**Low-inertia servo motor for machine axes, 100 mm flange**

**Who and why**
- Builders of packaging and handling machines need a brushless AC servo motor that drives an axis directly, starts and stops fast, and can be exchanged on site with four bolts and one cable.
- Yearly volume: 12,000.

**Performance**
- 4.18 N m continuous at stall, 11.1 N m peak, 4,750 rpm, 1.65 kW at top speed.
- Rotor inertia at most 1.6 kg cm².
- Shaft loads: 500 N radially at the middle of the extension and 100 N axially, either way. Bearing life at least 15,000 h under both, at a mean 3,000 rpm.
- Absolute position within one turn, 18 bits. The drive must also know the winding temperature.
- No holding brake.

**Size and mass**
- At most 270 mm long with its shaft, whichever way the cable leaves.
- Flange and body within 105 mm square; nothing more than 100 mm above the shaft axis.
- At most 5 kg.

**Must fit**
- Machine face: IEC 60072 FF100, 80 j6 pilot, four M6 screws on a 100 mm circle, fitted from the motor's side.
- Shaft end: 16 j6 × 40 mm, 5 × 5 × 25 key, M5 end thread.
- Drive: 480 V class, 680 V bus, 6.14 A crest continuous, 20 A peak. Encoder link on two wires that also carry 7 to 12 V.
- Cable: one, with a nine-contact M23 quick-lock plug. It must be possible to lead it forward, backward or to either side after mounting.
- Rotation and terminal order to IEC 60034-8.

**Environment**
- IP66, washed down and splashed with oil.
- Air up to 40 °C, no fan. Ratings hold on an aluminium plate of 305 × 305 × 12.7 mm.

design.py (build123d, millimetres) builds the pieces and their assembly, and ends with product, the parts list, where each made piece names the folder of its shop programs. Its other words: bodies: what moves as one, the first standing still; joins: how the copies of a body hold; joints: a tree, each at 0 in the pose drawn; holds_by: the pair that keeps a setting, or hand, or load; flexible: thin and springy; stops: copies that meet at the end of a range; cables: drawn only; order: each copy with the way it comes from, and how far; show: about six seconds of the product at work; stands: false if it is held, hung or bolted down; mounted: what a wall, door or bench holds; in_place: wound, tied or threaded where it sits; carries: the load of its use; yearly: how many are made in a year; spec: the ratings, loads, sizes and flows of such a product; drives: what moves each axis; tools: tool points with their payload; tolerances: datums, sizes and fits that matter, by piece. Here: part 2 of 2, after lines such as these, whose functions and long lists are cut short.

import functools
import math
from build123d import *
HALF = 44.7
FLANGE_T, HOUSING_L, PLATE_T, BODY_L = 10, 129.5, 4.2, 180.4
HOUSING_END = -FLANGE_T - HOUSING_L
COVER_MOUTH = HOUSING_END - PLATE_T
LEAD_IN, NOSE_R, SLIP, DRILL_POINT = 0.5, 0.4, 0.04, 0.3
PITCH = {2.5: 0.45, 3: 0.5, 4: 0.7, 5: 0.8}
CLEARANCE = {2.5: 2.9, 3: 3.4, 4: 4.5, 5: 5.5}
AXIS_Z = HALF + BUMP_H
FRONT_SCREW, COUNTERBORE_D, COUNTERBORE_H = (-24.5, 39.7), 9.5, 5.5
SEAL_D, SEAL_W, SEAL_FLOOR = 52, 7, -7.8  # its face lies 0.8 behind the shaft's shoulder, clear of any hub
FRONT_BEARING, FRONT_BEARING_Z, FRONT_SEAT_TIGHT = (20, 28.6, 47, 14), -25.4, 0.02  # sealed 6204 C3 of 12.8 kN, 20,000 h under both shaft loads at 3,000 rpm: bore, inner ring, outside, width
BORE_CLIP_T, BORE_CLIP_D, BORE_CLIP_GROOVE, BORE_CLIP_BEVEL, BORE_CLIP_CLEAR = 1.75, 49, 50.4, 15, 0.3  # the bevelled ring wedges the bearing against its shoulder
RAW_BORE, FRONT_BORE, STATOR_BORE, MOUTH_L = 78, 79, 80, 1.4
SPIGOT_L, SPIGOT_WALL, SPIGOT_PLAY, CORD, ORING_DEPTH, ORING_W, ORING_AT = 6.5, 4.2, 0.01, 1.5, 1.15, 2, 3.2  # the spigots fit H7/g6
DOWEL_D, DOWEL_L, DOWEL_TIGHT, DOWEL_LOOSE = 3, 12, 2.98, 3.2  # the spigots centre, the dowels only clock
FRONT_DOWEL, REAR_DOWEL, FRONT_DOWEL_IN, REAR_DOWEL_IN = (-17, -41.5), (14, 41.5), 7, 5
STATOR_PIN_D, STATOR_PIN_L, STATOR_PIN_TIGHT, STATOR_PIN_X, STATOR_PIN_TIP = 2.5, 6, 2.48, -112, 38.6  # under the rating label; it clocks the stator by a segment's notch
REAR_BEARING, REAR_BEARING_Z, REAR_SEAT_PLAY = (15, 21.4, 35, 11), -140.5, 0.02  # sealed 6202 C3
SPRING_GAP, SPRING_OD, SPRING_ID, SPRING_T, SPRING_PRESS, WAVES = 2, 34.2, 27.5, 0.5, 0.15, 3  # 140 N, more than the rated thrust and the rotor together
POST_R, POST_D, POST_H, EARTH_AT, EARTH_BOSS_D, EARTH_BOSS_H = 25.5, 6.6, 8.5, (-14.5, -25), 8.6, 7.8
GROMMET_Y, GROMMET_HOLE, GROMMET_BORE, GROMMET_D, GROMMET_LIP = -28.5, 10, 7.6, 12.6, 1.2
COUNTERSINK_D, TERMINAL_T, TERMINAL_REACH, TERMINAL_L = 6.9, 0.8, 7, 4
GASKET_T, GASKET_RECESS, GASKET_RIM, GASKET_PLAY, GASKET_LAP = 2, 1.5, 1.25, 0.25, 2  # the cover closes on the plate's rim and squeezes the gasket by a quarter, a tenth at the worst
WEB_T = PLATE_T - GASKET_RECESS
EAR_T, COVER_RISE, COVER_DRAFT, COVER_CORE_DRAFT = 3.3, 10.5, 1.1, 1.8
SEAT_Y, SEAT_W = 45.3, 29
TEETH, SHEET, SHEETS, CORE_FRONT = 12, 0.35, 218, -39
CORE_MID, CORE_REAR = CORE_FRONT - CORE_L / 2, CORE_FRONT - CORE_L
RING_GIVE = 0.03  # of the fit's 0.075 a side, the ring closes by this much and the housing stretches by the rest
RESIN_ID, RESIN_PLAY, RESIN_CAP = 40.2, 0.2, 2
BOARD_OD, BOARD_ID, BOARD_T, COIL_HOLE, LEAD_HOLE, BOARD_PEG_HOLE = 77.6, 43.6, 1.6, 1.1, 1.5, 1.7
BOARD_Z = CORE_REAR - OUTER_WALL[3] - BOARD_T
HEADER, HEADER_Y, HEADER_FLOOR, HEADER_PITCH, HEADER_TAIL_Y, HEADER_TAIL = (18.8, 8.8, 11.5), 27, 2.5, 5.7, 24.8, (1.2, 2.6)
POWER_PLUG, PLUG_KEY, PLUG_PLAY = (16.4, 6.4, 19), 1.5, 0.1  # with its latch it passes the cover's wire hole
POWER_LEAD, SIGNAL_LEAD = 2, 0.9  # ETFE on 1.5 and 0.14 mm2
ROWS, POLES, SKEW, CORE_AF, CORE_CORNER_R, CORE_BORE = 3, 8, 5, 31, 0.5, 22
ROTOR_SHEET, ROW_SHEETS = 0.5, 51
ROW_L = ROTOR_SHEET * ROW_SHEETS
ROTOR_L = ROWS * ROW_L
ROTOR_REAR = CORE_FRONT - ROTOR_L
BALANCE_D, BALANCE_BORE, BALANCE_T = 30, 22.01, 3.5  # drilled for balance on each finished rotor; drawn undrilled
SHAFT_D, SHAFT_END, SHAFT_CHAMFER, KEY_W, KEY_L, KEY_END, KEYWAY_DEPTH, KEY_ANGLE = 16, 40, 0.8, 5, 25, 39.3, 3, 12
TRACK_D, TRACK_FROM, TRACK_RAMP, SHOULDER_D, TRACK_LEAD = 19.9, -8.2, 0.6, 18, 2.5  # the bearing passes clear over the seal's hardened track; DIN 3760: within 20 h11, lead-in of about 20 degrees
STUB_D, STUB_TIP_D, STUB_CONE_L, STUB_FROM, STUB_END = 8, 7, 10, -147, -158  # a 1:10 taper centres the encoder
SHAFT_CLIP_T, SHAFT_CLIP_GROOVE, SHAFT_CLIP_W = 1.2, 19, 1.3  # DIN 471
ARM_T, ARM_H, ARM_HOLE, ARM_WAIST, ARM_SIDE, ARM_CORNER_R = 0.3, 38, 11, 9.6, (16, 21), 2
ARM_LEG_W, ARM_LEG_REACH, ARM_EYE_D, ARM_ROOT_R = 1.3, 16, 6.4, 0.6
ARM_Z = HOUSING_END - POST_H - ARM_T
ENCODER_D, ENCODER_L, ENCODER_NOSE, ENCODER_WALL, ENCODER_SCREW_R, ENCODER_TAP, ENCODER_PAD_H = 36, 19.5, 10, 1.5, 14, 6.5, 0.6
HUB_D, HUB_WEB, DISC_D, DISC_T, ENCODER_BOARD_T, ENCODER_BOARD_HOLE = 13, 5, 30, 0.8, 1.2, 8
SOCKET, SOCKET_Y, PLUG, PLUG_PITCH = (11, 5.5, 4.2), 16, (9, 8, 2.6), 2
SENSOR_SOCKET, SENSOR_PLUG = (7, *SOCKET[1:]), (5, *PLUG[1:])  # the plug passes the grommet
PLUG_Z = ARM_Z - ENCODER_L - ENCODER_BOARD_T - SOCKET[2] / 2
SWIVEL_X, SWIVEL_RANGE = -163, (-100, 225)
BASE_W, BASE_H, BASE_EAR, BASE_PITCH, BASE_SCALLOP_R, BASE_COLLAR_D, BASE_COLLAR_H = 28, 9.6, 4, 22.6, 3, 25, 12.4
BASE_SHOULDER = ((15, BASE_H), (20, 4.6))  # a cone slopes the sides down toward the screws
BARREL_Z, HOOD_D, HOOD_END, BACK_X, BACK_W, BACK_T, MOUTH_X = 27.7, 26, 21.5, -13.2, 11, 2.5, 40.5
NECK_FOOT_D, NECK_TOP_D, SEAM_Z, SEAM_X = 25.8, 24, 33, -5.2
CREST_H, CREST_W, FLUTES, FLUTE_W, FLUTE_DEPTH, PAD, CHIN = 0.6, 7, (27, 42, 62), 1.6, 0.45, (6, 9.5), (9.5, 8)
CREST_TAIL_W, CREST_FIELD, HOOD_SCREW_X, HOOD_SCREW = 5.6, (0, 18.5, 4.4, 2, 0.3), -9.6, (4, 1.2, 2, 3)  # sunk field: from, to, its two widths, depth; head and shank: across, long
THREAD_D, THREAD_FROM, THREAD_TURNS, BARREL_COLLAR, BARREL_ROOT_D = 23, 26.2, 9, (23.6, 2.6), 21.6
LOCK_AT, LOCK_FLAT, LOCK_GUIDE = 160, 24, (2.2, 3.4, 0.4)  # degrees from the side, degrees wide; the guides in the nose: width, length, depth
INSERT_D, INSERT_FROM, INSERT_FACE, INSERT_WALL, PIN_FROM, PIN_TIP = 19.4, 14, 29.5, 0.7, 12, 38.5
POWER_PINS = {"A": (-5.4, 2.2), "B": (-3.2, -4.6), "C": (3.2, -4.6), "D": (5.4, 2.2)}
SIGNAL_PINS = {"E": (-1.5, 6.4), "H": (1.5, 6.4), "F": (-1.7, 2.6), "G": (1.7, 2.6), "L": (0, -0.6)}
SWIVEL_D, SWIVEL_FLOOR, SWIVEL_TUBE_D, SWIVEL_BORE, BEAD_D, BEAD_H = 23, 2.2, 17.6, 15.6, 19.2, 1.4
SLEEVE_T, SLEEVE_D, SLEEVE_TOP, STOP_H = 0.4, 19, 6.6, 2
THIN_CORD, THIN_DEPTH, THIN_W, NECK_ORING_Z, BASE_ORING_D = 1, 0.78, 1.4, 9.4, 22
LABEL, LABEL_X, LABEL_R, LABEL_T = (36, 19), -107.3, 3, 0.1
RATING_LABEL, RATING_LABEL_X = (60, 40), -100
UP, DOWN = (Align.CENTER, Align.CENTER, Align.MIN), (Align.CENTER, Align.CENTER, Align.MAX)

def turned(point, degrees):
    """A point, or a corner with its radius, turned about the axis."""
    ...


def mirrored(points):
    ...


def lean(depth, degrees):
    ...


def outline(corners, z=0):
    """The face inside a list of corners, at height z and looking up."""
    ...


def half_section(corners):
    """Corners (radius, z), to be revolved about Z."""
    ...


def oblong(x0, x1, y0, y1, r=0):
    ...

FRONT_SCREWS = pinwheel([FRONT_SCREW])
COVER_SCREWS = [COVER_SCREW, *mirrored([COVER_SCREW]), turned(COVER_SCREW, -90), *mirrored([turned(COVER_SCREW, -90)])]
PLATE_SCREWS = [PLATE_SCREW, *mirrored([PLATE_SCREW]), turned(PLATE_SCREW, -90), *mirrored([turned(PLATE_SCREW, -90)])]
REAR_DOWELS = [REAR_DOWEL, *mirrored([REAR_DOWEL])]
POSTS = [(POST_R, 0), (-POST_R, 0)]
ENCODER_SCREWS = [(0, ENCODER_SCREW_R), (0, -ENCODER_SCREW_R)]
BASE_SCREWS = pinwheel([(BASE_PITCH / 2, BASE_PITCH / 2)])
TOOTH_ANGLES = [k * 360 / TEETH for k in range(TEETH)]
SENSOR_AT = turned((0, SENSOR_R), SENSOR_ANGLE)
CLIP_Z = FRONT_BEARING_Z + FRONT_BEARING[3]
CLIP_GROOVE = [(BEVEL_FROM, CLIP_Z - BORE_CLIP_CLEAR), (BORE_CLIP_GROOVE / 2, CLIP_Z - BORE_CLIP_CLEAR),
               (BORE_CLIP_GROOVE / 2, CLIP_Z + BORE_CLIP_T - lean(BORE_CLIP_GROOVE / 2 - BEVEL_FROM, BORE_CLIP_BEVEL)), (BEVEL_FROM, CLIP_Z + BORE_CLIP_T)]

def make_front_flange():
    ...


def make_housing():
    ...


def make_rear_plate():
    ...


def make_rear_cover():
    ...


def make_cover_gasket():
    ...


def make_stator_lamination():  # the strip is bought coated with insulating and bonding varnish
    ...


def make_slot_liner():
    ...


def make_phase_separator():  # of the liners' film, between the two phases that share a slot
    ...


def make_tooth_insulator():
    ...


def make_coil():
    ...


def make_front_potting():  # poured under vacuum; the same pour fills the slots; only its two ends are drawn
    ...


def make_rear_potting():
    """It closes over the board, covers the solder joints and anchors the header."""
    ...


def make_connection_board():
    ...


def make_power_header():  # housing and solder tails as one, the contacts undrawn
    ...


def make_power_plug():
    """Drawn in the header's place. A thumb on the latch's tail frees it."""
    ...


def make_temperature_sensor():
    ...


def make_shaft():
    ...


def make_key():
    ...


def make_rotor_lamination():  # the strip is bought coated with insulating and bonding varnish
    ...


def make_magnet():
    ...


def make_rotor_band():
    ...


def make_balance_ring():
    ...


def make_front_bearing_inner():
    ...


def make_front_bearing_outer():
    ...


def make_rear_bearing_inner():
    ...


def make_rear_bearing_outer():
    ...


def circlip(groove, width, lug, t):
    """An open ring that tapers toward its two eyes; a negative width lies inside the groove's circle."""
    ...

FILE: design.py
def make_bore_circlip():
    """It springs out along the groove's bevel until it bears on the bearing."""
    bevel = [(r, z - CLIP_Z) for r, z in CLIP_GROOVE[2:]]
    with BuildPart() as clip:
        add(circlip(BORE_CLIP_D, -4.4, 6.4, BORE_CLIP_T))
        revolve(half_section(bevel + [(bevel[0][0], BORE_CLIP_T)]), Axis.Z, mode=Mode.SUBTRACT)
    return clip.part


def make_shaft_circlip():
    return circlip(SHAFT_CLIP_GROOVE, 2.6, 4, SHAFT_CLIP_T)


def make_shaft_seal():
    """From its back on the flange's shoulder: the open, sprung side faces the water or oil outside, and grease lies between the two lips."""
    r, lip = SEAL_D / 2, TRACK_D / 2 - 0.15
    case = [(r - LEAD_IN / 2, 0), (r, LEAD_IN), (r, SEAL_W), (r - 1.8, SEAL_W), (r - 1.8, 1.6)]
    main_lip = [(lip + 2.6, 1.6), (lip + 2.6, 5.6), (lip + 1.2, 5.6), (lip, 4.4), (lip, 3.9)]
    second_lip = [(lip + 1.1, 1.4), (lip + 0.05, 0.6), (lip + 0.05, 0.2), (lip + 1.6, 0)]
    with BuildPart() as seal:
        revolve(half_section(case + main_lip + second_lip), Axis.Z)
    return seal.part


def make_wave_spring():
    swing = (SPRING_GAP - SPRING_T) / 2 + SPRING_PRESS
    with BuildPart() as spring:
        for half in (0, 180):
            rims = [Edge.make_spline([(*turned((d / 2, 0), a), swing * math.cos(math.radians(WAVES * a)) + swing - SPRING_PRESS) for a in range(half, half + 181, 10)],
                                     [(0, 1 - half / 90, 0), (0, half / 90 - 1, 0)]) for d in (SPRING_ID, SPRING_OD)]
            add(Solid.extrude(Face.make_surface_from_curves(*rims), (0, 0, SPRING_T)))
    return spring.part


def oring(bore, cord=CORD):
    with BuildPart() as ring:
        Torus((bore + cord) / 2, cord / 2)
    return ring.part


def make_front_oring():
    return oring(FRONT_BORE - 2 * CORD)


def make_rear_oring():
    return oring(STATOR_BORE - 2 * CORD)


def make_grommet():
    r, lip, neck = GROMMET_BORE / 2, GROMMET_D / 2, GROMMET_HOLE / 2
    with BuildPart() as grommet:
        revolve(half_section([(r, GROMMET_LIP, 0.8), (lip, GROMMET_LIP, 0.8), (lip, 0), (neck, 0), (neck, -WEB_T), (lip, -WEB_T), (lip, -WEB_T - GROMMET_LIP, 0.8), (r, -WEB_T - GROMMET_LIP, 0.8)]), Axis.Z)
    return grommet.part


def make_torque_arm():
    """A stiff middle plate hangs from the posts on four legs that give across, and carries the encoder on four that give up and down:
    200 N/mm either way, so 7 N at 0.035 off centre, and 1,300 N m a radian in twist."""
    post_leg, encoder_leg, eyes = POST_R + ARM_LEG_W / 2, ENCODER_SCREW_R + ARM_LEG_W / 2, POSTS + ENCODER_SCREWS
    quarter = [(post_leg, ARM_H / 2, ARM_CORNER_R), (ARM_SIDE[0], ARM_H / 2, ARM_CORNER_R / 2), (ARM_SIDE[0], encoder_leg, ARM_ROOT_R)]
    slots = [oblong(-ARM_SIDE[0], ARM_SIDE[0], ARM_WAIST, encoder_leg - ARM_LEG_W, ARM_ROOT_R), oblong(ARM_SIDE[1], post_leg - ARM_LEG_W, -ARM_LEG_REACH, ARM_LEG_REACH, ARM_ROOT_R)]
    with BuildPart() as arm:
        with BuildSketch() as blank:
            add(outline([turned(c, side) for side in (0, 180) for c in quarter + mirrored(quarter)]))
            add([outline([turned(c, side) for c in slot]) for slot in slots for side in (0, 180)], mode=Mode.SUBTRACT)
            with Locations(eyes):
                Circle(ARM_EYE_D / 2)
            fillet([v for v in blank.vertices() for x, y in eyes if math.dist((v.X, v.Y), (x, y)) < ARM_EYE_D and min(abs(v.X - x), abs(v.Y - y)) > ARM_LEG_W / 4], ARM_ROOT_R)
            with Locations(eyes):
                Circle(CLEARANCE[3] / 2, mode=Mode.SUBTRACT)
            Circle(ARM_HOLE / 2, mode=Mode.SUBTRACT)
        extrude(amount=ARM_T)
    return arm.part


def make_encoder_body():
    """Two pads keep the torque arm off its face."""
    r, hub, face = ENCODER_D / 2, HUB_D / 2 + SLIP / 2, -ENCODER_PAD_H
    with BuildPart() as body:
        revolve(half_section([(hub, face), (r - LEAD_IN, face), (r, face - LEAD_IN), (r, -ENCODER_L), (r - ENCODER_WALL, -ENCODER_L), (r - ENCODER_WALL, -ENCODER_NOSE), (hub, -ENCODER_NOSE)]), Axis.Z)
        with Locations(ENCODER_SCREWS):
            Cylinder(ARM_EYE_D / 2, ENCODER_PAD_H, align=DOWN)
            Hole(3 / 2, ENCODER_TAP)
    return body.part


def make_encoder_hub():
    """With its code disc. The central screw draws it onto the shaft's taper."""
    r, tip, mouth, disc = HUB_D / 2, STUB_END - ARM_Z, -ENCODER_PAD_H - 0.2, 1.5 - ENCODER_L
    taper = [(STUB_TIP_D / 2 + (z - tip) * (STUB_D - STUB_TIP_D) / 2 / STUB_CONE_L, z) for z in (tip - LEAD_IN, mouth - LEAD_IN)]
    with BuildPart() as hub:
        revolve(half_section([(taper[1][0] + LEAD_IN, mouth), (r, mouth), (r, -ENCODER_NOSE - 0.05), (r + 2, -ENCODER_NOSE - 0.05), (r + 2, disc + DISC_T), (DISC_D / 2, disc + DISC_T), (DISC_D / 2, disc), (3.2, disc),
                              (3.2, tip - HUB_WEB), (CLEARANCE[3] / 2, tip - HUB_WEB), (CLEARANCE[3] / 2, tip - LEAD_IN), *taper]), Axis.Z)
    return hub.part


def make_encoder_board():
    """With its chips, and keyed sockets for the data pair above and the temperature sensor below."""
    with BuildPart() as board:
        Cylinder(ENCODER_D / 2, ENCODER_BOARD_T, align=DOWN)
        Hole(ENCODER_BOARD_HOLE / 2)
        with Locations((0, 0, -ENCODER_BOARD_T)), PolarLocations(11, 2):
            Box(6.5, 8, 1.3, align=DOWN)
        for angle, socket, plug in ((0, SOCKET, PLUG), (180, SENSOR_SOCKET, SENSOR_PLUG)):
            with Locations(Rot(0, 0, angle) * Pos(0, SOCKET_Y - socket[1] / 2, -ENCODER_BOARD_T)):
                Box(*socket, align=DOWN)
            with Locations(Rot(0, 0, angle) * Pos(0, SOCKET_Y - plug[1] / 2, -ENCODER_BOARD_T - socket[2] / 2)):
                add(signal_plug(plug), mode=Mode.SUBTRACT)
    return board.part


def signal_plug(size):
    with BuildPart() as plug:
        Box(*size, align=(Align.CENTER, Align.MIN, Align.CENTER))
        with Locations((size[0] / 4, 0, -size[2] / 2)):
            Box(1.2, size[1], 0.4, align=(Align.CENTER, Align.MIN, Align.MAX))
    return plug.part


def make_encoder_plug():
    return signal_plug(PLUG)


def make_sensor_plug():
    return signal_plug(SENSOR_PLUG)


def make_earth_terminal():
    with BuildPart() as terminal:
        with BuildSketch():
            Circle(4)
            Rectangle(TERMINAL_REACH, 3.2, align=(Align.MIN, Align.CENTER))
            Circle(4.3 / 2, mode=Mode.SUBTRACT)
        extrude(amount=-TERMINAL_T)
        with Locations((TERMINAL_REACH, 0)):
            Cylinder(1.7, TERMINAL_L, align=DOWN)
    return terminal.part


def stop_lug(middle, span, r0, r1, z0, z1):
    return Rot(0, 0, middle - span / 2) * Solid.revolve(half_section(oblong(r0, r1, z0, z1)), span, Axis.Z)


STOP_SPAN = (360 - SWIVEL_RANGE[1] + SWIVEL_RANGE[0]) / 2
STOP_R = (SLEEVE_D / 2 + SLEEVE_T + 0.3, SWIVEL_D / 2)


def make_connector_base():
    with BuildPart() as base:
        extrude(outline(oblong(-BASE_W / 2, BASE_W / 2, -BASE_W / 2, BASE_W / 2, (BASE_W - BASE_PITCH) / 2)), BASE_H)
        chamfer(base.faces().sort_by(Axis.Z)[-1].edges(), 0.8)
        revolve(half_section([*BASE_SHOULDER, (BASE_SHOULDER[1][0], BASE_H)]), Axis.Z, mode=Mode.SUBTRACT)
        Cylinder(BASE_COLLAR_D / 2, BASE_COLLAR_H, align=UP)
        near = BASE_PITCH / 2 - BASE_SCALLOP_R
        for angle in range(0, 360, 90):
            extrude(outline([turned(c, angle) for c in oblong(near, BASE_W, near, BASE_W, BASE_SCALLOP_R)], BASE_EAR), BASE_H, mode=Mode.SUBTRACT)
        with Locations(BASE_SCREWS):
            Hole(CLEARANCE[2.5] / 2)
        with Locations((0, 0, SWIVEL_FLOOR)):
            Cylinder(SWIVEL_D / 2, BASE_COLLAR_H, align=UP, mode=Mode.SUBTRACT)
        Hole((SWIVEL_TUBE_D + 0.1) / 2)
        revolve(half_section(oblong((BASE_ORING_D + THIN_CORD - THIN_W) / 2, (BASE_ORING_D + THIN_CORD + THIN_W) / 2, 0, THIN_DEPTH)), Axis.Z, mode=Mode.SUBTRACT)
        add(stop_lug(SWIVEL_RANGE[1] + STOP_SPAN, STOP_SPAN, STOP_R[0], STOP_R[1] + 0.5, SWIVEL_FLOOR, SLEEVE_TOP - 0.3))
    return base.part


@functools.cache
def elbow_body():
    r, top = HOOD_D / 2, BARREL_Z + HOOD_D / 2
    plan = [(BACK_X + 1, -BACK_W / 2 - 0.5), (BACK_X + r - BACK_W / 2 + 0.5, -r, 4), (HOOD_END + 3, -r - 1), (HOOD_END + 3, r + 1), (BACK_X + r - BACK_W / 2 + 0.5, r, 4), (BACK_X + 1, BACK_W / 2 + 0.5)]
    with BuildPart() as body:
        with BuildSketch(Plane.YZ.offset(BACK_X)), Locations((0, BARREL_Z)):
            Circle(r)
        extrude(amount=HOOD_END - BACK_X)
        chamfer(body.faces().sort_by(Axis.X)[-1].edges(), 0.6)
        extrude(outline(plan), top + 1, mode=Mode.INTERSECT)
        with Locations((0, 0, BASE_COLLAR_H + 0.1)):
            Cone(NECK_FOOT_D / 2, NECK_TOP_D / 2, BARREL_Z - BASE_COLLAR_H - 2, align=UP)
        with BuildSketch(Plane.YZ.offset(1 - INSERT_D / 2)), Locations((0, BARREL_Z)):
            Circle(INSERT_D / 2)
        extrude(amount=MOUTH_X, mode=Mode.SUBTRACT)
        Cylinder(SWIVEL_BORE / 2, BARREL_Z, align=UP, mode=Mode.SUBTRACT)
    return body.part


def back_plate():
    return Solid.extrude(Plane.YZ * outline(oblong(-BACK_W / 2 - 1, BACK_W / 2 + 1, BASE_COLLAR_H + 0.3, BARREL_Z + HOOD_D / 2 - 2.4, 2), BACK_X), (BACK_T, 0, 0))


def above_seam():
    foot = SEAM_X + SEAM_Z - BASE_COLLAR_H - 2
    corners = [(BACK_X - 1, SEAM_Z), (SEAM_X, SEAM_Z), (foot, BASE_COLLAR_H + 2), (foot, 0), (MOUTH_X, 0), (MOUTH_X, 2 * BARREL_Z), (BACK_X - 1, 2 * BARREL_Z)]
    return Solid.extrude(Plane.XZ * outline(corners, -HOOD_D), (0, -2 * HOOD_D, 0))


def hood_screw():
    """The outside of the screw that closes the hood, from the top of its head."""
    head, head_l, shank, shank_l = HOOD_SCREW
    return Solid.revolve(half_section([(0, 0), (head / 2, 0), (head / 2, -head_l), (shank / 2, -head_l), (shank / 2, -head_l - shank_l), (0, -head_l - shank_l)]), 360, Axis.Z)


HOOD_SCREW_AT = Pos(HOOD_SCREW_X, 0, BARREL_Z + HOOD_D / 2 + CREST_H)


def make_hood_screw():
    with BuildPart() as fastener:
        add(hood_screw())
        chamfer(fastener.edges().sort_by(Axis.Z)[-1], 0.35)
        with BuildSketch():
            RegularPolygon(0.9, 6, major_radius=False)
        extrude(amount=-0.9, mode=Mode.SUBTRACT)
    return fastener.part


def make_connector_neck():
    r, tube, top = (SWIVEL_D - 0.1) / 2, SWIVEL_TUBE_D / 2, BASE_COLLAR_H + 0.1
    with BuildPart() as neck:
        add(elbow_body())
        add(above_seam(), mode=Mode.SUBTRACT)
        add(back_plate())
        add(HOOD_SCREW_AT * hood_screw(), mode=Mode.SUBTRACT)
        revolve(half_section([(SWIVEL_BORE / 2, top), (r, top), (r, SLEEVE_TOP + 0.2), (SLEEVE_D / 2, SLEEVE_TOP + 0.2), (SLEEVE_D / 2, SWIVEL_FLOOR + 0.05), (tube, SWIVEL_FLOOR + 0.05),
                              (tube, -0.05), (BEAD_D / 2, -0.05), (BEAD_D / 2, -BEAD_H, 0.5), (SWIVEL_BORE / 2, -BEAD_H, 0.8)]), Axis.Z)
        revolve(half_section(oblong(SWIVEL_D / 2 - THIN_DEPTH, SWIVEL_D, NECK_ORING_Z - THIN_W / 2, NECK_ORING_Z + THIN_W / 2)), Axis.Z, mode=Mode.SUBTRACT)
        add(stop_lug(0, STOP_SPAN, STOP_R[0], STOP_R[1] - 0.2, SLEEVE_TOP - STOP_H, SLEEVE_TOP + 0.5))
    return neck.part


def make_connector_hood():
    r, top = HOOD_D / 2, BARREL_Z + HOOD_D / 2
    crest = [(BACK_X + 0.8, -CREST_TAIL_W / 2, 1.5), (SEAM_X, -CREST_TAIL_W / 2), (SEAM_X + 3, -CREST_W / 2), (HOOD_END - 1.5, -CREST_W / 2, 1)]
    start, end, wide, narrow, sunk = CREST_FIELD
    with BuildPart() as hood:
        add(elbow_body())
        add(above_seam(), mode=Mode.INTERSECT)
        add(back_plate(), mode=Mode.SUBTRACT)
        extrude(outline(crest + [(x, -y, *rest) for x, y, *rest in crest[::-1]], top - 1), 1 + CREST_H)
        extrude(outline([(start, -wide / 2, 0.6), (end, -narrow / 2, 0.6), (end, narrow / 2, 0.6), (start, wide / 2, 0.6)], top + CREST_H), -sunk, mode=Mode.SUBTRACT)
        add(HOOD_SCREW_AT * hood_screw(), mode=Mode.SUBTRACT)
        with Locations([Pos(SEAM_X + 3, 0, BARREL_Z) * Rot(s * a, 0, 0) * Pos(0, 0, r - FLUTE_DEPTH) for a in FLUTES for s in (1, -1)]):
            Box(HOOD_END - SEAM_X - 4.5, FLUTE_W, 1, align=(Align.MIN, Align.CENTER, Align.MIN), mode=Mode.SUBTRACT)
        for side in (1, -1):
            pad = oblong(INSERT_FROM - PAD[0], INSERT_FROM, BARREL_Z - PAD[1] + 3, BARREL_Z + 3, 1.2)
            extrude(Plane.XZ * outline(pad, side * (r - 2.5)), side * 2.8, dir=(0, -1, 0))
        extrude(outline(oblong(HOOD_END - CHIN[0] + 1.5, HOOD_END, -CHIN[1] / 2, CHIN[1] / 2, 1.5), BASE_COLLAR_H + 0.6), BARREL_Z - r - BASE_COLLAR_H + 1.5)
    return hood.part


def make_connector_barrel():
    """Along Z from the hood's face; the M23 x 1 thread is broken by three quick-lock flats, with a guide in the nose between each two."""
    root, start, length = BARREL_ROOT_D / 2, THREAD_FROM - HOOD_END, MOUTH_X - HOOD_END
    thread = [p for k in range(THREAD_TURNS) for p in ((root, start + k), (THREAD_D / 2, start + k + 0.4), (THREAD_D / 2, start + k + 0.55))]
    with BuildPart() as barrel:
        revolve(half_section([(INSERT_D / 2, 0), (BARREL_COLLAR[0] / 2, 0), (BARREL_COLLAR[0] / 2, BARREL_COLLAR[1]), (root - 0.3, BARREL_COLLAR[1]), (root - 0.3, start - 0.8), (root, start - 0.8),
                              *thread, (root, start + THREAD_TURNS), (root, length - 0.4), (root - 0.4, length), (INSERT_D / 2, length)]), Axis.Z)
        with PolarLocations(0, 3):
            add(stop_lug(LOCK_AT, LOCK_FLAT, root - 0.05, THREAD_D, start - 0.4, start + THREAD_TURNS + 0.2), mode=Mode.SUBTRACT)
        with Locations((0, 0, length)), PolarLocations(root - LOCK_GUIDE[2], 3, LOCK_AT + 60):
            Box(2, *LOCK_GUIDE[:2], align=(Align.MIN, Align.CENTER, Align.MAX), mode=Mode.SUBTRACT)
    return barrel.part


def contact(d):
    """Crimp barrel, shank and pin, along Z from the wire's end."""
    body, face, tip = d / 2 + 0.45, INSERT_FACE - PIN_FROM, PIN_TIP - PIN_FROM - 2 * (2 - d)
    with BuildPart() as pin:
        revolve(half_section([(0, 0), (body, 0), (body, face), (d / 2, face), (d / 2, tip, 0.4 * d), (0, tip)]), Axis.Z)
    return pin.part


def make_power_pin():
    return contact(2)


def make_signal_pin():
    return contact(1)


def make_connector_insert():
    with BuildPart() as insert:
        Cylinder(INSERT_D / 2, MOUTH_X - INSERT_FROM - 0.1, align=UP)
        with Locations((0, 0, INSERT_FACE - INSERT_FROM)):
            Cylinder(INSERT_D / 2 - INSERT_WALL, MOUTH_X, align=UP, mode=Mode.SUBTRACT)
            with Locations((0, -INSERT_D / 2 + INSERT_WALL)):
                Box(2, 1.2, PIN_TIP - INSERT_FACE, align=UP)
        for pins, d in ((POWER_PINS, 2), (SIGNAL_PINS, 1)):
            with Locations(list(pins.values())):
                Hole(d / 2 + 0.45)
    return insert.part


def make_friction_sleeve():
    """A sprung band on the neck, with a foot that is toothed into the base."""
    r = SLEEVE_D / 2 - 0.1
    with BuildPart() as sleeve:
        revolve(half_section([(r + 0.3, SWIVEL_FLOOR), (r + 0.3 + SLEEVE_T - 0.05, SWIVEL_FLOOR), (r + SLEEVE_T, SWIVEL_FLOOR + 1.5), (r + SLEEVE_T, SLEEVE_TOP), (r, SLEEVE_TOP), (r, SWIVEL_FLOOR + 1.5)]), Axis.Z)
    return sleeve.part


def make_neck_oring():
    return oring(SWIVEL_D - 2 * THIN_DEPTH, THIN_CORD)


def make_base_oring():
    return oring(BASE_ORING_D, THIN_CORD)


def label(length, width):
    with BuildPart() as film:
        extrude(outline(oblong(-length / 2, length / 2, -width / 2, width / 2, LABEL_R)), LABEL_T)
    return film.part


def make_warning_label():
    return label(*LABEL)


def make_rating_label():
    return label(*RATING_LABEL)


HEADS = {2.5: (4.5, 2), 3: (5.5, 2.5), 4: (7, 3), 5: (8.5, 4)}  # ISO 4762: head and key


def screw(d, length, head, key, socket_floor):
    with BuildPart() as body:
        revolve(half_section([(0, -length), (0.38 * d, -length), (d / 2, 0.12 * d - length), *head]), Axis.Z)
        with BuildSketch(Plane.XY.offset(socket_floor)):
            RegularPolygon(key / 2, 6, major_radius=False)
        extrude(amount=d, mode=Mode.SUBTRACT)
    return body.part


def cap_screw(d, length):
    head, key = HEADS[d]
    return screw(d, length, [(d / 2, 0), (head / 2, 0), (head / 2, 0.9 * d), (0.45 * head, d), (0, d)], key, 0.45 * d)


def make_flange_screw():
    return cap_screw(5, 16)


def make_cover_screw():
    return cap_screw(4, 16)


def make_earth_screw():
    return cap_screw(4, 8)


def make_encoder_screw():
    return cap_screw(3, 12)


def make_arm_screw():
    return cap_screw(3, 6)


def make_connector_screw():
    return cap_screw(2.5, 8)


def make_plate_screw():
    return screw(3, 10, [(1.5, -1.86), (3.36, 0), (0, 0)], 2, -1.2)


def make_button_screw():
    return screw(3, 5, [(1.5, 0), (2.85, 0), (2.85, 0.25), (2.3, 1.2, 1.5), (1.2, 1.65), (0, 1.65)], 2, 0.6)


def dowel_pin(d, length):
    with BuildPart() as pin:
        Cylinder(d / 2, length, align=UP)
        chamfer(pin.edges().filter_by(GeomType.CIRCLE), d / 10)
    return pin.part


def make_dowel():
    return dowel_pin(DOWEL_D, DOWEL_L)


def make_stator_pin():
    return dowel_pin(STATOR_PIN_D, STATOR_PIN_L)


def on_axis(x, angle=0, at=(0, 0)):
    """The place of a piece x along the motor's axis, turned by angle, at a point of the section."""
    return Pos(x, 0, AXIS_Z) * Plane.YZ.location * Rot(0, 0, angle) * Pos(*at)


def on_tooth(x, angle):
    """The place of a segment's piece, once the housing has closed on the ring."""
    return on_axis(x, angle, (0, -RING_GIVE))


def in_barrel(x, at=(0, 0)):
    return SEAT * Pos(x, 0, BARREL_Z) * Plane.YZ.location * Pos(*at)


SEAT = Pos(SWIVEL_X, 0, AXIS_Z + SEAT_Y)
BACKWARD = Rot(0, 180, 0)
ROW_ANGLES = [KEY_ANGLE + SKEW * (k - 1) for k in range(ROWS)]
EARTH_Z = HOUSING_END - EARTH_BOSS_H

if __name__ == "__main__":
    stator_lamination, rotor_lamination, liner, insulator = make_stator_lamination(), make_rotor_lamination(), make_slot_liner(), make_tooth_insulator()
    coil, magnet, balance_ring, dowel = make_coil(), make_magnet(), make_balance_ring(), make_dowel()
    assembly = Compound(children=[
        on_axis(-FLANGE_T) * make_housing(),  # Housing-1
        on_axis(0) * make_front_flange(),  # Front flange-1
        on_axis(HOUSING_END) * make_rear_plate(),  # Rear plate-1
        on_axis(COVER_MOUTH) * make_rear_cover(),  # Rear cover-1
        on_axis(COVER_MOUTH - (GASKET_T - GASKET_RECESS) / 2) * make_cover_gasket(),  # Cover gasket-1
        *[on_tooth(CORE_FRONT - SHEET * (k + 1), a) * stator_lamination for a in TOOTH_ANGLES for k in range(SHEETS)],  # Stator lamination
        *[on_tooth(CORE_MID, a) * side * liner for a in TOOTH_ANGLES for side in (Pos(), BACKWARD)],  # Slot liner
        *[on_tooth(CORE_MID, a) * Rot(0, 0, -180 / TEETH) * make_phase_separator() for a in TOOTH_ANGLES],  # Phase separator
        *[place * insulator for a in TOOTH_ANGLES for place in (on_tooth(CORE_FRONT, a), on_tooth(CORE_REAR, a) * BACKWARD)],  # Tooth insulator
        *[on_tooth(CORE_MID, a) * coil for a in TOOTH_ANGLES],  # Coil
        on_axis(BOARD_Z) * make_connection_board(),  # Connection board-1
        on_axis(BOARD_Z, at=(0, HEADER_Y)) * make_power_header(),  # Power header-1
        on_axis(BOARD_Z, at=(0, HEADER_Y)) * make_power_plug(),  # Power plug-1
        on_axis(BOARD_Z + BOARD_T, at=SENSOR_AT) * make_temperature_sensor(),  # Temperature sensor-1
        on_axis(CORE_FRONT) * make_front_potting(),  # Front potting-1
        on_axis(CORE_REAR) * BACKWARD * make_rear_potting(),  # Rear potting-1
        on_axis(0, KEY_ANGLE) * make_shaft(),  # Shaft-1
        on_axis(KEY_END, KEY_ANGLE, (0, SHAFT_D / 2 - KEYWAY_DEPTH)) * make_key(),  # Key-1
        *[on_axis(CORE_FRONT - ROTOR_SHEET * (k + 1), ROW_ANGLES[k // ROW_SHEETS]) * rotor_lamination for k in range(ROWS * ROW_SHEETS)],  # Rotor lamination
        *[on_axis(CORE_FRONT - ROW_L * (k + 0.5), a + p * 360 / POLES) * magnet for k, a in enumerate(ROW_ANGLES) for p in range(POLES)],  # Magnet
        on_axis(CORE_FRONT - ROTOR_L / 2) * make_rotor_band(),  # Rotor band-1
        on_axis(CORE_FRONT) * balance_ring,  # Balance ring-1
        on_axis(ROTOR_REAR - BALANCE_T) * balance_ring,  # Balance ring-2
        on_axis(FRONT_BEARING_Z) * make_front_bearing_inner(),  # Front bearing inner-1
        on_axis(FRONT_BEARING_Z) * make_front_bearing_outer(),  # Front bearing outer-1
        on_axis(REAR_BEARING_Z) * make_rear_bearing_inner(),  # Rear bearing inner-1
        on_axis(REAR_BEARING_Z) * make_rear_bearing_outer(),  # Rear bearing outer-1
        on_axis(CLIP_Z) * make_bore_circlip(),  # Bore circlip-1
        on_axis(CLIP_Z) * make_shaft_circlip(),  # Shaft circlip-1
        on_axis(SEAL_FLOOR) * make_shaft_seal(),  # Shaft seal-1
        on_axis(REAR_BEARING_Z - SPRING_GAP) * make_wave_spring(),  # Wave spring-1
        on_axis(-FLANGE_T - ORING_AT) * make_front_oring(),  # Front O-ring-1
        on_axis(HOUSING_END + ORING_AT) * make_rear_oring(),  # Rear O-ring-1
        on_axis(HOUSING_END, at=(0, GROMMET_Y)) * make_grommet(),  # Grommet-1
        on_axis(ARM_Z) * make_torque_arm(),  # Torque arm-1
        on_axis(ARM_Z) * make_encoder_body(),  # Encoder body-1
        on_axis(ARM_Z) * make_encoder_hub(),  # Encoder hub-1
        on_axis(ARM_Z - ENCODER_L) * make_encoder_board(),  # Encoder board-1
        on_axis(PLUG_Z, at=(0, SOCKET_Y - PLUG[1] / 2)) * make_encoder_plug(),  # Encoder plug-1
        on_axis(PLUG_Z, 180, (0, SOCKET_Y - PLUG[1] / 2)) * make_sensor_plug(),  # Sensor plug-1
        on_axis(EARTH_Z, at=EARTH_AT) * Rot(0, 0, 180) * make_earth_terminal(),  # Earth terminal-1
        SEAT * make_connector_base(),  # Connector base-1
        SEAT * make_connector_neck(),  # Connector neck-1
        SEAT * make_connector_hood(),  # Connector hood-1
        SEAT * HOOD_SCREW_AT * make_hood_screw(),  # Hood screw-1
        in_barrel(HOOD_END) * make_connector_barrel(),  # Connector barrel-1
        in_barrel(INSERT_FROM) * make_connector_insert(),  # Connector insert-1
        *[in_barrel(PIN_FROM, at) * make_power_pin() for at in POWER_PINS.values()],  # Power pin
        *[in_barrel(PIN_FROM, at) * make_signal_pin() for at in SIGNAL_PINS.values()],  # Signal pin
        SEAT * make_friction_sleeve(),  # Friction sleeve-1
        SEAT * Pos(0, 0, NECK_ORING_Z) * make_neck_oring(),  # Neck O-ring-1
        SEAT * Pos(0, 0, THIN_DEPTH / 2) * make_base_oring(),  # Base O-ring-1
        on_axis(-FLANGE_T - FRONT_DOWEL_IN, at=FRONT_DOWEL) * dowel,  # Dowel-1
        *[on_axis(HOUSING_END + REAR_DOWEL_IN - DOWEL_L, at=at) * dowel for at in REAR_DOWELS],  # Dowel
        on_axis(STATOR_PIN_X, at=(0, -STATOR_PIN_TIP)) * Rot(90, 0, 0) * make_stator_pin(),  # Stator pin-1
        *[on_axis(-COUNTERBORE_H, at=at) * make_flange_screw() for at in FRONT_SCREWS],  # Flange screw
        *[on_axis(HOUSING_END - WEB_T + (COUNTERSINK_D - 6.72) / 2, at=at) * BACKWARD * make_plate_screw() for at in PLATE_SCREWS],  # Plate screw
        *[on_axis(COVER_MOUTH - EAR_T, at=at) * BACKWARD * make_cover_screw() for at in COVER_SCREWS],  # Cover screw
        *[on_axis(ARM_Z + ARM_T, at=at) * make_button_screw() for at in ENCODER_SCREWS],  # Button screw
        *[on_axis(ARM_Z, at=at) * BACKWARD * make_arm_screw() for at in POSTS],  # Arm screw
        on_axis(STUB_END - HUB_WEB) * BACKWARD * make_encoder_screw(),  # Encoder screw-1
        on_axis(EARTH_Z - TERMINAL_T, at=EARTH_AT) * BACKWARD * make_earth_screw(),  # Earth screw-1
        *[SEAT * Pos(*at, BASE_EAR) * make_connector_screw() for at in BASE_SCREWS],  # Connector screw
        Pos(LABEL_X, -HALF, AXIS_Z) * Rot(90, 0, 0) * make_warning_label(),  # Warning label-1

        Pos(RATING_LABEL_X, 0, AXIS_Z - HALF) * Rot(180, 0, 0) * make_rating_label(),  # Rating label-1
    ])


def copies(name, count, first=1):
    return [f"{name}-{k}" for k in range(first, first + count)]


def lead(corners, bend):
    """A lead along corners (x along the axis, across, up), rounded to its bend radius. Above the seat it turns with the elbow."""
    points = [Vector(x, across, AXIS_Z + up) for x, across, up in corners]
    ways = [(b - a).normalized() for a, b in zip(points, points[1:])]
    stations = [(points[0], ways[0])]
    for corner, before, after in zip(points[1:], ways, ways[1:]):
        leg = lean(bend, before.get_angle(after) / 2)
        stations += [(point, way) for point, way in ((corner - before * leg, before), (corner + after * leg, after)) if (point - stations[-1][0]).length > 1]
    return [["elbow" if point.Z > AXIS_Z + SEAT_Y else "frame", [round(v, 2) for v in point], [round(v, 3) for v in way]] for point, way in stations + [(points[-1], ways[-1])]]


def to_pin(x, pin):
    """Up the connector's neck at x, and round into a pin."""
    return [(at, pin[0], SEAT_Y + BARREL_Z + pin[1]) for at in (x, SWIVEL_X + PIN_FROM)]


def phase_lead(pole, side, lane, pin):
    """From the power plug round a long loop beside the encoder, in the inner (0) or outer (1) lane, and up to its pin; the outer lane rises in front of the inner."""
    start, across, level = pole * HEADER_PITCH, side * (LOOP_X + LANE * lane), HEADER_Y + (LANE + 1) * lane
    out, back, rise = POWER_PLUG_END - POWER_BEND - 0.1, POWER_PLUG_END - 3 * POWER_BEND - 0.2, SWIVEL_X - 1.5 + 3 * lane
    return lead([(POWER_PLUG_END, start, HEADER_Y), (out, start, HEADER_Y), *[(out, side * 8, level)] * lane, (out, across, level), (out, across, LOOP_LOW), (back, across, LOOP_LOW),
                 (back, across, level), (rise, side * LANE * (1 + lane), level), *to_pin(rise, POWER_PINS[pin])], POWER_BEND)


def earth_lead():
    """From its terminal under the encoder and up its far side, between the two runs of a phase."""
    x, across, (start, low) = POWER_PLUG_END - 2 * POWER_BEND, LOOP_X + LANE, (EARTH_AT[0] - TERMINAL_REACH, EARTH_AT[1])
    return lead([(EARTH_Z - TERMINAL_L, start, low), (x, start, low), (x, across, -LOOP_X), (x, across, HEADER_Y), (x, POWER_PINS["D"][0], HEADER_Y), *to_pin(x, POWER_PINS["D"])], POWER_BEND)


def encoder_lead(side, pin):
    """From its plug round a loop behind the phases, and up to its pin."""
    pole, x, level, outer = side * PLUG_PITCH / 2, PLUG_Z + side * 0.55, PLUG_TOP + SIGNAL_BEND + 0.2, LOOP_X + 2 * SIGNAL_BEND + 0.2
    rise = SWIVEL_X - 4.5 + side * 0.55
    return lead([(PLUG_Z, pole, PLUG_TOP), (x, pole, level), (x, LOOP_X - 1, level), (x, LOOP_X - 1, LOOP_LOW), (x, outer, LOOP_LOW), (x, outer, level), (x, LOOP_X - 3, level + 2 * SIGNAL_BEND),
                 (rise, pole, level + 2 * SIGNAL_BEND), *to_pin(rise, SIGNAL_PINS[pin])], SIGNAL_BEND)


def sensor_lead(side):
    """From the sensor through the grommet to its own plug."""
    across, pole = SENSOR_AT[0] + side * 0.55, side * PLUG_PITCH / 2
    return lead([(BOARD_Z + BOARD_T, across, SENSOR_AT[1]), (BOARD_Z - RESIN_CAP - 2, across, SENSOR_AT[1]), (HOUSING_END + 3, pole, GROMMET_Y), (PLUG_Z, pole, GROMMET_Y), (PLUG_Z, pole, -PLUG_TOP)], SIGNAL_BEND)


def put(names, way, travel):
    return {"put": [names] if isinstance(names, str) else names, "from": way, "travel": travel}


def radial(angle, at=(0, 1)):
    return [0, *turned(at, angle)]


def segment_steps(k):
    angle, liners, insulators = TOOTH_ANGLES[k], copies("Slot liner", 2, 2 * k + 1), copies("Tooth insulator", 2, 2 * k + 1)
    return [*[put(sheet, REARWARD, 5) for sheet in STACKS[k]], put(liners[0], radial(angle, (1, 0)), 12), put(liners[1], radial(angle, (-1, 0)), 12),
            put(insulators[0], FORWARD, 15), put(insulators[1], REARWARD, 15), {"put": [f"Coil-{k + 1}"], "in_place": "wound"}]


FORWARD, REARWARD, UPWARD, DOWNWARD = [1, 0, 0], [-1, 0, 0], [0, 0, 1], [0, 0, -1]
STACKS = [copies("Stator lamination", SHEETS, k * SHEETS + 1) for k in range(TEETH)]
CORES, MAGNETS = [copies("Rotor lamination", ROW_SHEETS, k * ROW_SHEETS + 1) for k in range(ROWS)], copies("Magnet", ROWS * POLES)
SEPARATORS = copies("Phase separator", TEETH)
LOCKED = (("Flange screw", 4, "Housing-1"), ("Plate screw", 4, "Housing-1"), ("Cover screw", 4, "Housing-1"), ("Button screw", 2, "Encoder body-1"), ("Arm screw", 2, "Rear plate-1"),
          ("Encoder screw", 1, "Shaft-1"), ("Connector screw", 4, "Rear cover-1"))
ELBOW = ["Connector neck-1", "Connector hood-1", "Hood screw-1", "Connector barrel-1", "Connector insert-1", *copies("Power pin", 4), *copies("Signal pin", 5), "Neck O-ring-1"]
CONNECTOR = "rotatable right-angle receptacle M23 x 1, quick-lock, 9 contacts, 630 V 30 A"
ENCODER = "optical absolute encoder 36 mm, single-turn 18 bit, two-wire link, 7 to 12 V 1.5 W"
RESIN = {"bought": "thermally conductive epoxy potting resin, class H", "material": "epoxy resin", "finish": "#b9852f plastic", "grams": 30}
SPIGOT_LANDS = (ORING_AT - ORING_W, ORING_AT + ORING_W)  # on each side of the O-ring
PLUG_TOP, POWER_PLUG_END = SOCKET_Y + PLUG[1] / 2, BOARD_Z - HEADER_FLOOR - POWER_PLUG[2]
POWER_BEND, SIGNAL_BEND, LOOP_X, LOOP_LOW, LANE = 6.2, 3.2, 21.6, -8, 2.4  # the loops let the elbow turn, and the cover stand 70 off while its leads are plugged

product = {
    "name": "Low-inertia AC servo motor, 100 mm frame, 4.18 N m",
    "yearly": 12000,
    "pieces": {
        "Housing": {"folder": "housing", "material": "aluminium 6063-T6", "finish": "black paint"},
        "Front flange": {"folder": "front_flange", "material": "aluminium A380", "finish": "black paint"},
        "Rear plate": {"folder": "rear_plate", "material": "aluminium A380", "finish": "black paint"},
        "Rear cover": {"folder": "rear_cover", "material": "aluminium A380", "finish": "black paint"},
        "Cover gasket": {"folder": "cover_gasket", "material": "rubber FKM", "finish": "black rubber"},
        "Stator lamination": {"folder": "stator_lamination", "material": "electrical steel M270-35A", "finish": "steel"},
        "Slot liner": {"folder": "slot_liner", "material": "PET", "finish": "#e8e0c0 plastic", "flexible": True},
        "Phase separator": {"folder": "phase_separator", "material": "PET", "finish": "#e8e0c0 plastic", "flexible": True},
        "Tooth insulator": {"folder": "tooth_insulator", "material": "PPS-GF40", "finish": "#d9cfb4 plastic"},
        "Coil": {"folder": "coil", "material": "copper", "finish": "copper", "flexible": True},
        "Connection board": {"folder": "connection_board", "material": "FR4", "finish": "green plastic"},
        "Shaft": {"folder": "shaft", "material": "steel C45", "finish": "steel"},
        "Rotor lamination": {"folder": "rotor_lamination", "material": "electrical steel M400-50A", "finish": "steel"},
        "Balance ring": {"folder": "balance_ring", "material": "brass C360", "finish": "brass"},
        "Torque arm": {"folder": "torque_arm", "material": "stainless spring steel 301", "finish": "stainless steel"},
        "Front potting": RESIN,
        "Rear potting": {**RESIN, "grams": 42},
        "Temperature sensor": {"bought": "Pt1000 winding temperature sensor 2.2 x 4.5, reinforced insulation", "finish": "blue plastic", "grams": 0.05},
        "Magnet": {"bought": "crowned NdFeB magnet N48SH 25.3 x 12.4 x 3.7, nickel plated", "material": "NdFeB", "finish": "nickel", "grams": 7.7},
        "Rotor band": {"bought": "glass-fibre and epoxy banding tape 0.3", "material": "glass fibre", "finish": "#c9b26a plastic", "grams": 5, "flexible": True},
        "Key": {"bought": "parallel key DIN 6885 B 5x5x25", "material": "steel C45", "finish": "steel", "grams": 4.9},
        "Front bearing inner": {"bought": "BEARING 6204"},
        "Front bearing outer": {"bought": "BEARING 6204"},
        "Rear bearing inner": {"bought": "BEARING 6202"},
        "Rear bearing outer": {"bought": "BEARING 6202"},
        "Bore circlip": {"bought": "bevelled retaining ring for a 47 bore, 1.75 thick, 15 degrees", "material": "spring steel", "finish": "blackened steel", "grams": 7, "flexible": True},
        "Shaft circlip": {"bought": "retaining ring DIN 471 20x1.2", "material": "spring steel", "finish": "blackened steel", "grams": 1.3, "flexible": True},
        "Shaft seal": {"bought": "radial shaft seal DIN 3760 AS 20x52x7 FKM, two lips, greased, stainless garter", "material": "rubber FKM", "finish": "black rubber", "grams": 19},
        "Wave spring": {"bought": "wave spring 34.2 x 27.5 x 0.5, free height 3.8, 140 N at 2", "material": "spring steel", "finish": "blackened steel", "grams": 1.3, "flexible": True},  # drawn at its working height
        "Front O-ring": {"bought": "ORING 76x1.5", "material": "rubber FKM"},
        "Rear O-ring": {"bought": "ORING 77x1.5", "material": "rubber FKM"},
        "Grommet": {"bought": "grommet for a 10 mm hole, bore 7.6", "material": "silicone", "finish": "black rubber", "grams": 0.4},
        "Encoder body": {"bought": ENCODER, "material": "aluminium", "finish": "aluminium", "grams": 45,
                         "threads": [{"male": False, "d": 3, "pitch": PITCH[3], "from": [x, y, 0], "to": [x, y, -ENCODER_TAP]} for x, y in ENCODER_SCREWS]},
        "Encoder hub": {"bought": ENCODER, "material": "stainless steel", "finish": "stainless steel", "grams": 19},
        "Encoder board": {"bought": ENCODER, "material": "FR4", "finish": "green plastic", "grams": 5},
        "Encoder plug": {"bought": "keyed crimp plug, 4 poles, 2 mm pitch, 125 C", "material": "PA6-GF30", "finish": "white plastic", "grams": 0.3},
        "Sensor plug": {"bought": "keyed crimp plug, 2 poles, 2 mm pitch, 125 C", "material": "PA6-GF30", "finish": "white plastic", "grams": 0.2},
        "Power header": {"bought": "keyed board header, 3 poles, 5.7 mm pitch, 600 V 23 A", "material": "PA6-GF30 V0", "finish": "black plastic", "grams": 2.5},
        "Power plug": {"bought": "keyed crimp plug with latch, 3 poles, 5.7 mm pitch, 600 V 23 A, 125 C", "material": "PA6-GF30 V0", "finish": "white plastic", "grams": 3},
        "Earth terminal": {"bought": "angled ring terminal M4 for 1.5 mm2, serrated", "material": "copper", "finish": "tin", "grams": 0.7},
        "Connector base": {"bought": CONNECTOR, "material": "zinc", "finish": "black paint", "grams": 21},
        "Connector neck": {"bought": CONNECTOR, "material": "zinc", "finish": "black paint", "grams": 42},
        "Connector hood": {"bought": CONNECTOR, "material": "zinc", "finish": "black paint", "grams": 37},
        "Hood screw": {"bought": CONNECTOR, "material": "steel", "finish": "blackened steel", "grams": 0.2},
        "Connector barrel": {"bought": CONNECTOR, "material": "zinc", "finish": "nickel", "grams": 12},
        "Connector insert": {"bought": CONNECTOR, "material": "PA6-GF30 V0", "finish": "#8e1428 plastic", "grams": 6},
        "Power pin": {"bought": CONNECTOR, "material": "brass", "finish": "gold", "grams": 1.2},
        "Signal pin": {"bought": CONNECTOR, "material": "brass", "finish": "gold", "grams": 0.5},
        "Friction sleeve": {"bought": CONNECTOR, "material": "spring steel", "finish": "steel", "grams": 0.8, "flexible": True},
        "Neck O-ring": {"bought": CONNECTOR, "material": "rubber FKM", "finish": "green rubber", "grams": 0.1},
        "Base O-ring": {"bought": CONNECTOR, "material": "rubber FKM", "finish": "green rubber", "grams": 0.1},
        "Dowel": {"bought": "ISO2338 3x12"},
        "Stator pin": {"bought": "ISO2338 2.5x6"},
        "Flange screw": {"bought": "ISO4762 M5x16", "finish": "blackened steel"},
        "Plate screw": {"bought": "self-sealing countersunk socket screw M3x10, with an O-ring under its head", "material": "stainless steel", "finish": "stainless steel", "grams": 0.7,
                        "threads": [{"male": True, "d": 3, "pitch": PITCH[3], "from": [0, 0, -1.86], "to": [0, 0, -10]}]},  # its hole lies outside the rear O-ring
        "Cover screw": {"bought": "ISO4762 M4x16", "finish": "blackened steel"},
        "Button screw": {"bought": "ISO7380 M3x5"},
        "Arm screw": {"bought": "ISO4762 M3x6"},
        "Encoder screw": {"bought": "ISO4762 M3x12"},
        "Earth screw": {"bought": "ISO4762 M4x8"},
        "Connector screw": {"bought": "ISO4762 M2.5x8", "finish": "blackened steel"},
        "Warning label": {"bought": "self-adhesive polyester label 36 x 19", "material": "PET", "finish": "white plastic", "grams": 0.1},
        "Rating label": {"bought": "self-adhesive polyester label 60 x 40", "material": "PET", "finish": "white plastic", "grams": 0.3},
    },
    "bodies": {
        "frame": ["Housing-1"],
        "rotor": ["Shaft-1", "Key-1", *copies("Rotor lamination", ROWS * ROW_SHEETS), *MAGNETS, "Rotor band-1", *copies("Balance ring", 2), "Front bearing inner-1", "Rear bearing inner-1", "Shaft circlip-1", "Encoder hub-1", "Encoder screw-1"],
        "elbow": ELBOW,
    },
    "joins": [
        *[[a, b, "glue"] for stack in STACKS + CORES for a, b in zip(stack, stack[1:])],  # bonding varnish, baked under pressure
        *[[stack[SHEETS // 2], following[SHEETS // 2], "weld"] for stack, following in zip(STACKS, STACKS[1:] + STACKS[:1])],
        *[[stack[end], resin, "glue"] for stack in STACKS for end, resin in ((0, "Front potting-1"), (-1, "Rear potting-1"))],
        *[[copy, "Housing-1", "glue"] for copy in ("Front potting-1", "Rear potting-1", "Warning label-1", "Rating label-1")],
        *[[copy, "Rear potting-1", "glue"] for copy in ("Temperature sensor-1", "Connection board-1", *SEPARATORS)],
        *[[copy, "Connection board-1", "solder"] for copy in ("Power header-1", *copies("Coil", TEETH))],
        ["Power plug-1", "Power header-1", "snap"],
        *[[core[ROW_SHEETS // 2], "Shaft-1", "press"] for core in CORES],
        *[[magnet, CORES[k // POLES][ROW_SHEETS // 2], "glue"] for k, magnet in enumerate(MAGNETS)],
        *[["Rotor band-1", magnet, "glue"] for magnet in MAGNETS],
        *[[copy, "Shaft-1", "press"] for copy in ("Key-1", "Balance ring-1", "Balance ring-2", "Front bearing inner-1", "Rear bearing inner-1")],
        *[[dowel, "Housing-1", "press"] for dowel in ("Stator pin-1", *copies("Dowel", 3))],
        ["Front bearing outer-1", "Front flange-1", "press"],
        ["Shaft seal-1", "Front flange-1", "press"],  # its rubber case is 0.25 over the seat, and drawn as fitted
        ["Encoder board-1", "Encoder body-1", "glue"],  # fixed as sold, inside the bought unit
        *[[plug, "Encoder board-1", "press"] for plug in ("Encoder plug-1", "Sensor plug-1")],  # each has a friction lock in its socket, which is undrawn
        # Medium-strength thread locker; the earth screw has none, and is locked by its terminal's teeth
        *[[screw, part, "glue"] for name, count, part in LOCKED for screw in copies(name, count)],
    ],
    "joints": [
        {"name": "shaft", "type": "hinge", "on": "frame", "moves": "rotor", "at": [0, 0, AXIS_Z], "axis": FORWARD},
        {"name": "swivel", "type": "hinge", "on": "frame", "moves": "elbow", "at": [SWIVEL_X, 0, AXIS_Z + SEAT_Y], "axis": UPWARD, "range": list(SWIVEL_RANGE), "holds_by": ["Friction sleeve-1", "Connector neck-1"]},
    ],
    "stops": [{"joint": "swivel", "at": end, "between": ["Connector neck-1", "Connector base-1"]} for end in SWIVEL_RANGE],
    # 176 turns a phase link 0.117 Wb with the magnets at 85 C: 4.3 N m at 6.14 A crest, 12.5 N m at 20 A, and 310 V a phase at top speed, where the bus gives 390.
    # A phase has 1.17 ohm cold: 92 W of copper loss at stall with the winding at 120 C.
    "drives": [{"joint": "shaft", "by": ["Coil-1", "Magnet-1"], "rated": 4.18, "peak": 11.1, "speed": 4750 * 6, "brake": False}],
    "tools": [{"on": "Shaft-1", "at": [SHAFT_END / 2, 0, AXIS_Z], "payload_kg": 50}],
    "carries": [{"on": ["Shaft-1"], "newtons": 500}],
    # Rails, both from the drive in its cabinet, which also holds the fuses, limits the current, and does the stopping and the safe torque off:
    #   three phases from a 680 V bus, 6.14 A crest and 20 A peak: pins A, B, C, leads of 1.5 mm2, power plug and header, connection board, coils in star;
    #   they are U, V, W, which in that order turn the shaft clockwise as seen from its end (IEC 60034-8)
    #   7 to 12 V and 150 mA with the position data: pins E, H, a pair of 0.14 mm2, encoder plug
    # Earth: pin D to its own screw on a bare boss of the rear plate; housing, flange and cover meet the plate and each other on masked, bare faces.
    # Temperature sensor: its pair to a plug of its own on the encoder. No brake: F, G and L are unused. The pairs are twisted and the earth is green and yellow
    "cables": [
        {"d": POWER_LEAD, "finish": "brown plastic", "through": phase_lead(-1, -1, 0, "A")},
        {"d": POWER_LEAD, "finish": "black plastic", "through": phase_lead(0, -1, 1, "B")},
        {"d": POWER_LEAD, "finish": "blue plastic", "through": phase_lead(1, 1, 0, "C")},
        {"d": POWER_LEAD, "finish": "green plastic", "through": earth_lead()},
        {"d": SIGNAL_LEAD, "finish": "blue plastic", "through": encoder_lead(-1, "E")},
        {"d": SIGNAL_LEAD, "finish": "white plastic", "through": encoder_lead(1, "H")},
        {"d": SIGNAL_LEAD, "finish": "red plastic", "through": sensor_lead(1)},
        {"d": SIGNAL_LEAD, "finish": "grey plastic", "through": sensor_lead(-1)},
    ],
    "order": [
        {"put": ["Housing-1"]},
        put("Dowel-1", FORWARD, 15), put(["Dowel-2", "Dowel-3"], REARWARD, 15), put("Stator pin-1", DOWNWARD, 10),
        *[{"group": f"segment {k + 1}", "steps": segment_steps(k)} for k in range(TEETH)],
        {"group": "stator", "steps": [*[put(f"@segment {k + 1}", REARWARD, 110) for k in range(TEETH)], put(SEPARATORS, REARWARD, 100),
                                      put("Connection board-1", REARWARD, 10), put("Power header-1", REARWARD, 10), put("Temperature sensor-1", REARWARD, 15)]},
        put("@stator", REARWARD, 125),  # into the housing at 180 C, with a notch over the pin, against the shoulder
        {"put": ["Front potting-1"], "in_place": "poured"}, {"put": ["Rear potting-1"], "in_place": "poured"},
        *[{"group": f"core {k}", "steps": [put(sheet, REARWARD, 5) for sheet in core]} for k, core in enumerate(CORES, 1)],
        {"group": "rotor", "steps": [
            {"put": ["Shaft-1"]}, *[put(copy, REARWARD, 130) for copy in ("Balance ring-1", "@core 1", "@core 2", "@core 3", "Balance ring-2")],
            *[put(magnet, radial(ROW_ANGLES[k // POLES] + k * 360 / POLES), 10) for k, magnet in enumerate(MAGNETS)],
            {"put": ["Rotor band-1"], "in_place": "wound"}, put(["Rear bearing inner-1", "Rear bearing outer-1"], REARWARD, 35)]},
        {"group": "front end", "steps": [
            {"put": ["Front flange-1"]}, put(["Front bearing inner-1", "Front bearing outer-1"], FORWARD, 30), put("Bore circlip-1", FORWARD, 20), put("Front O-ring-1", REARWARD, 15),
            put("@rotor", REARWARD, 70), put("Shaft circlip-1", FORWARD, 55)]},
        put("@front end", FORWARD, 160), put(copies("Flange screw", 4), FORWARD, 25),
        {"group": "rear end", "steps": [{"put": ["Rear plate-1"]}, put("Rear O-ring-1", FORWARD, 15), put("Grommet-1", REARWARD, 10), put("Wave spring-1", FORWARD, 20)]},
        put("@rear end", REARWARD, 35), put(copies("Plate screw", 4), REARWARD, 15),
        {"group": "encoder", "steps": [{"put": ["Encoder body-1", "Encoder hub-1", "Encoder board-1"]}, put("Torque arm-1", FORWARD, 5), put(copies("Button screw", 2), FORWARD, 10)]},
        put("@encoder", REARWARD, 20), put("Encoder screw-1", REARWARD, 25), put(copies("Arm screw", 2), REARWARD, 30),
        # The connector is wired on the bench; its two plugs and the ring terminal go through the cover's wire hole before it is screwed down
        {"group": "wired cover", "steps": [
            {"put": ["Rear cover-1"]}, put(["Connector base-1", "Friction sleeve-1", "Base O-ring-1", *ELBOW], UPWARD, 15),
            *[{"put": [f"Connector screw-{k}"], "path": [[0, 0, 8.5], [0, math.copysign(15, y), 0]]} for k, (_, y) in enumerate(BASE_SCREWS, 1)]]},  # each goes straight down, with the elbow swivelled clear of it
        put("Sensor plug-1", DOWNWARD, 8), put("Cover gasket-1", REARWARD, 35),
        put("Earth terminal-1", REARWARD, 10), put("Earth screw-1", REARWARD, 30), put("Power plug-1", REARWARD, 20), put("Encoder plug-1", UPWARD, 10),  # with the cover held off behind, on its leads
        put("@wired cover", REARWARD, 40), put(copies("Cover screw", 4), REARWARD, 50),
        put("Shaft seal-1", FORWARD, 50), put("Key-1", radial(KEY_ANGLE), 10), put("Warning label-1", [0, -1, 0], 5), put("Rating label-1", DOWNWARD, 5),
    ],
    "show": [{"move": {"swivel": 180}, "seconds": 1.2}, {"move": {"swivel": 0}, "seconds": 1}, {"move": {"shaft": 90}, "seconds": 0.6}, {"move": {"shaft": -180}, "seconds": 0.8},
             {"move": {"shaft": 1440}, "seconds": 2.6, "steady": True}],
    "tolerances": {
        "Front flange": {"features": [{"at": [(FRONT_BORE - SPIGOT_PLAY) / 2, 0, -FLANGE_T - z], "size": "h6"} for z in SPIGOT_LANDS]},
        "Rear plate": {"features": [{"at": [(STATOR_BORE - SPIGOT_PLAY) / 2, 0, z], "size": "h6"} for z in SPIGOT_LANDS]},
        "Housing": {"features": [{"at": [FRONT_BORE / 2, 0, -SPIGOT_L], "size": "H7"}, {"at": [STATOR_BORE / 2, 0, SPIGOT_L - HOUSING_L], "size": "H7"}]},
        "Shaft": {"features": [{"at": [SHAFT_D / 2, 0, SHAFT_END / 2], "size": [-0.003, 0.008]}]},  # j6
        "Rotor lamination": {"features": [{"at": [CORE_BORE / 2, 0, ROTOR_SHEET / 2], "size": [-0.03, 0.03]}]},
        "Balance ring": {"features": [{"at": [BALANCE_BORE / 2, 0, BALANCE_T / 2], "size": "JS7"}]},
    },
    "stands": False,
    "mounted": ["Front flange-1"],
    "spec": {
        "grams": 4300,
        "size": [BODY_L + SHAFT_END, None, None],
        "mates": [["Front flange-1", "PCD 100"]],
        "volts": 480, "watts": 1650, "ip": 66,
        "loads": [{"on": "Shaft-1", "newtons": 500, "way": DOWNWARD, "at": [SHAFT_END / 2, 0, AXIS_Z]}, {"on": "Shaft-1", "newtons": 100, "way": REARWARD, "at": [SHAFT_END, 0, AXIS_Z]},
                  {"joint": "shaft", "newton_metres": 11.1}],
    },
}
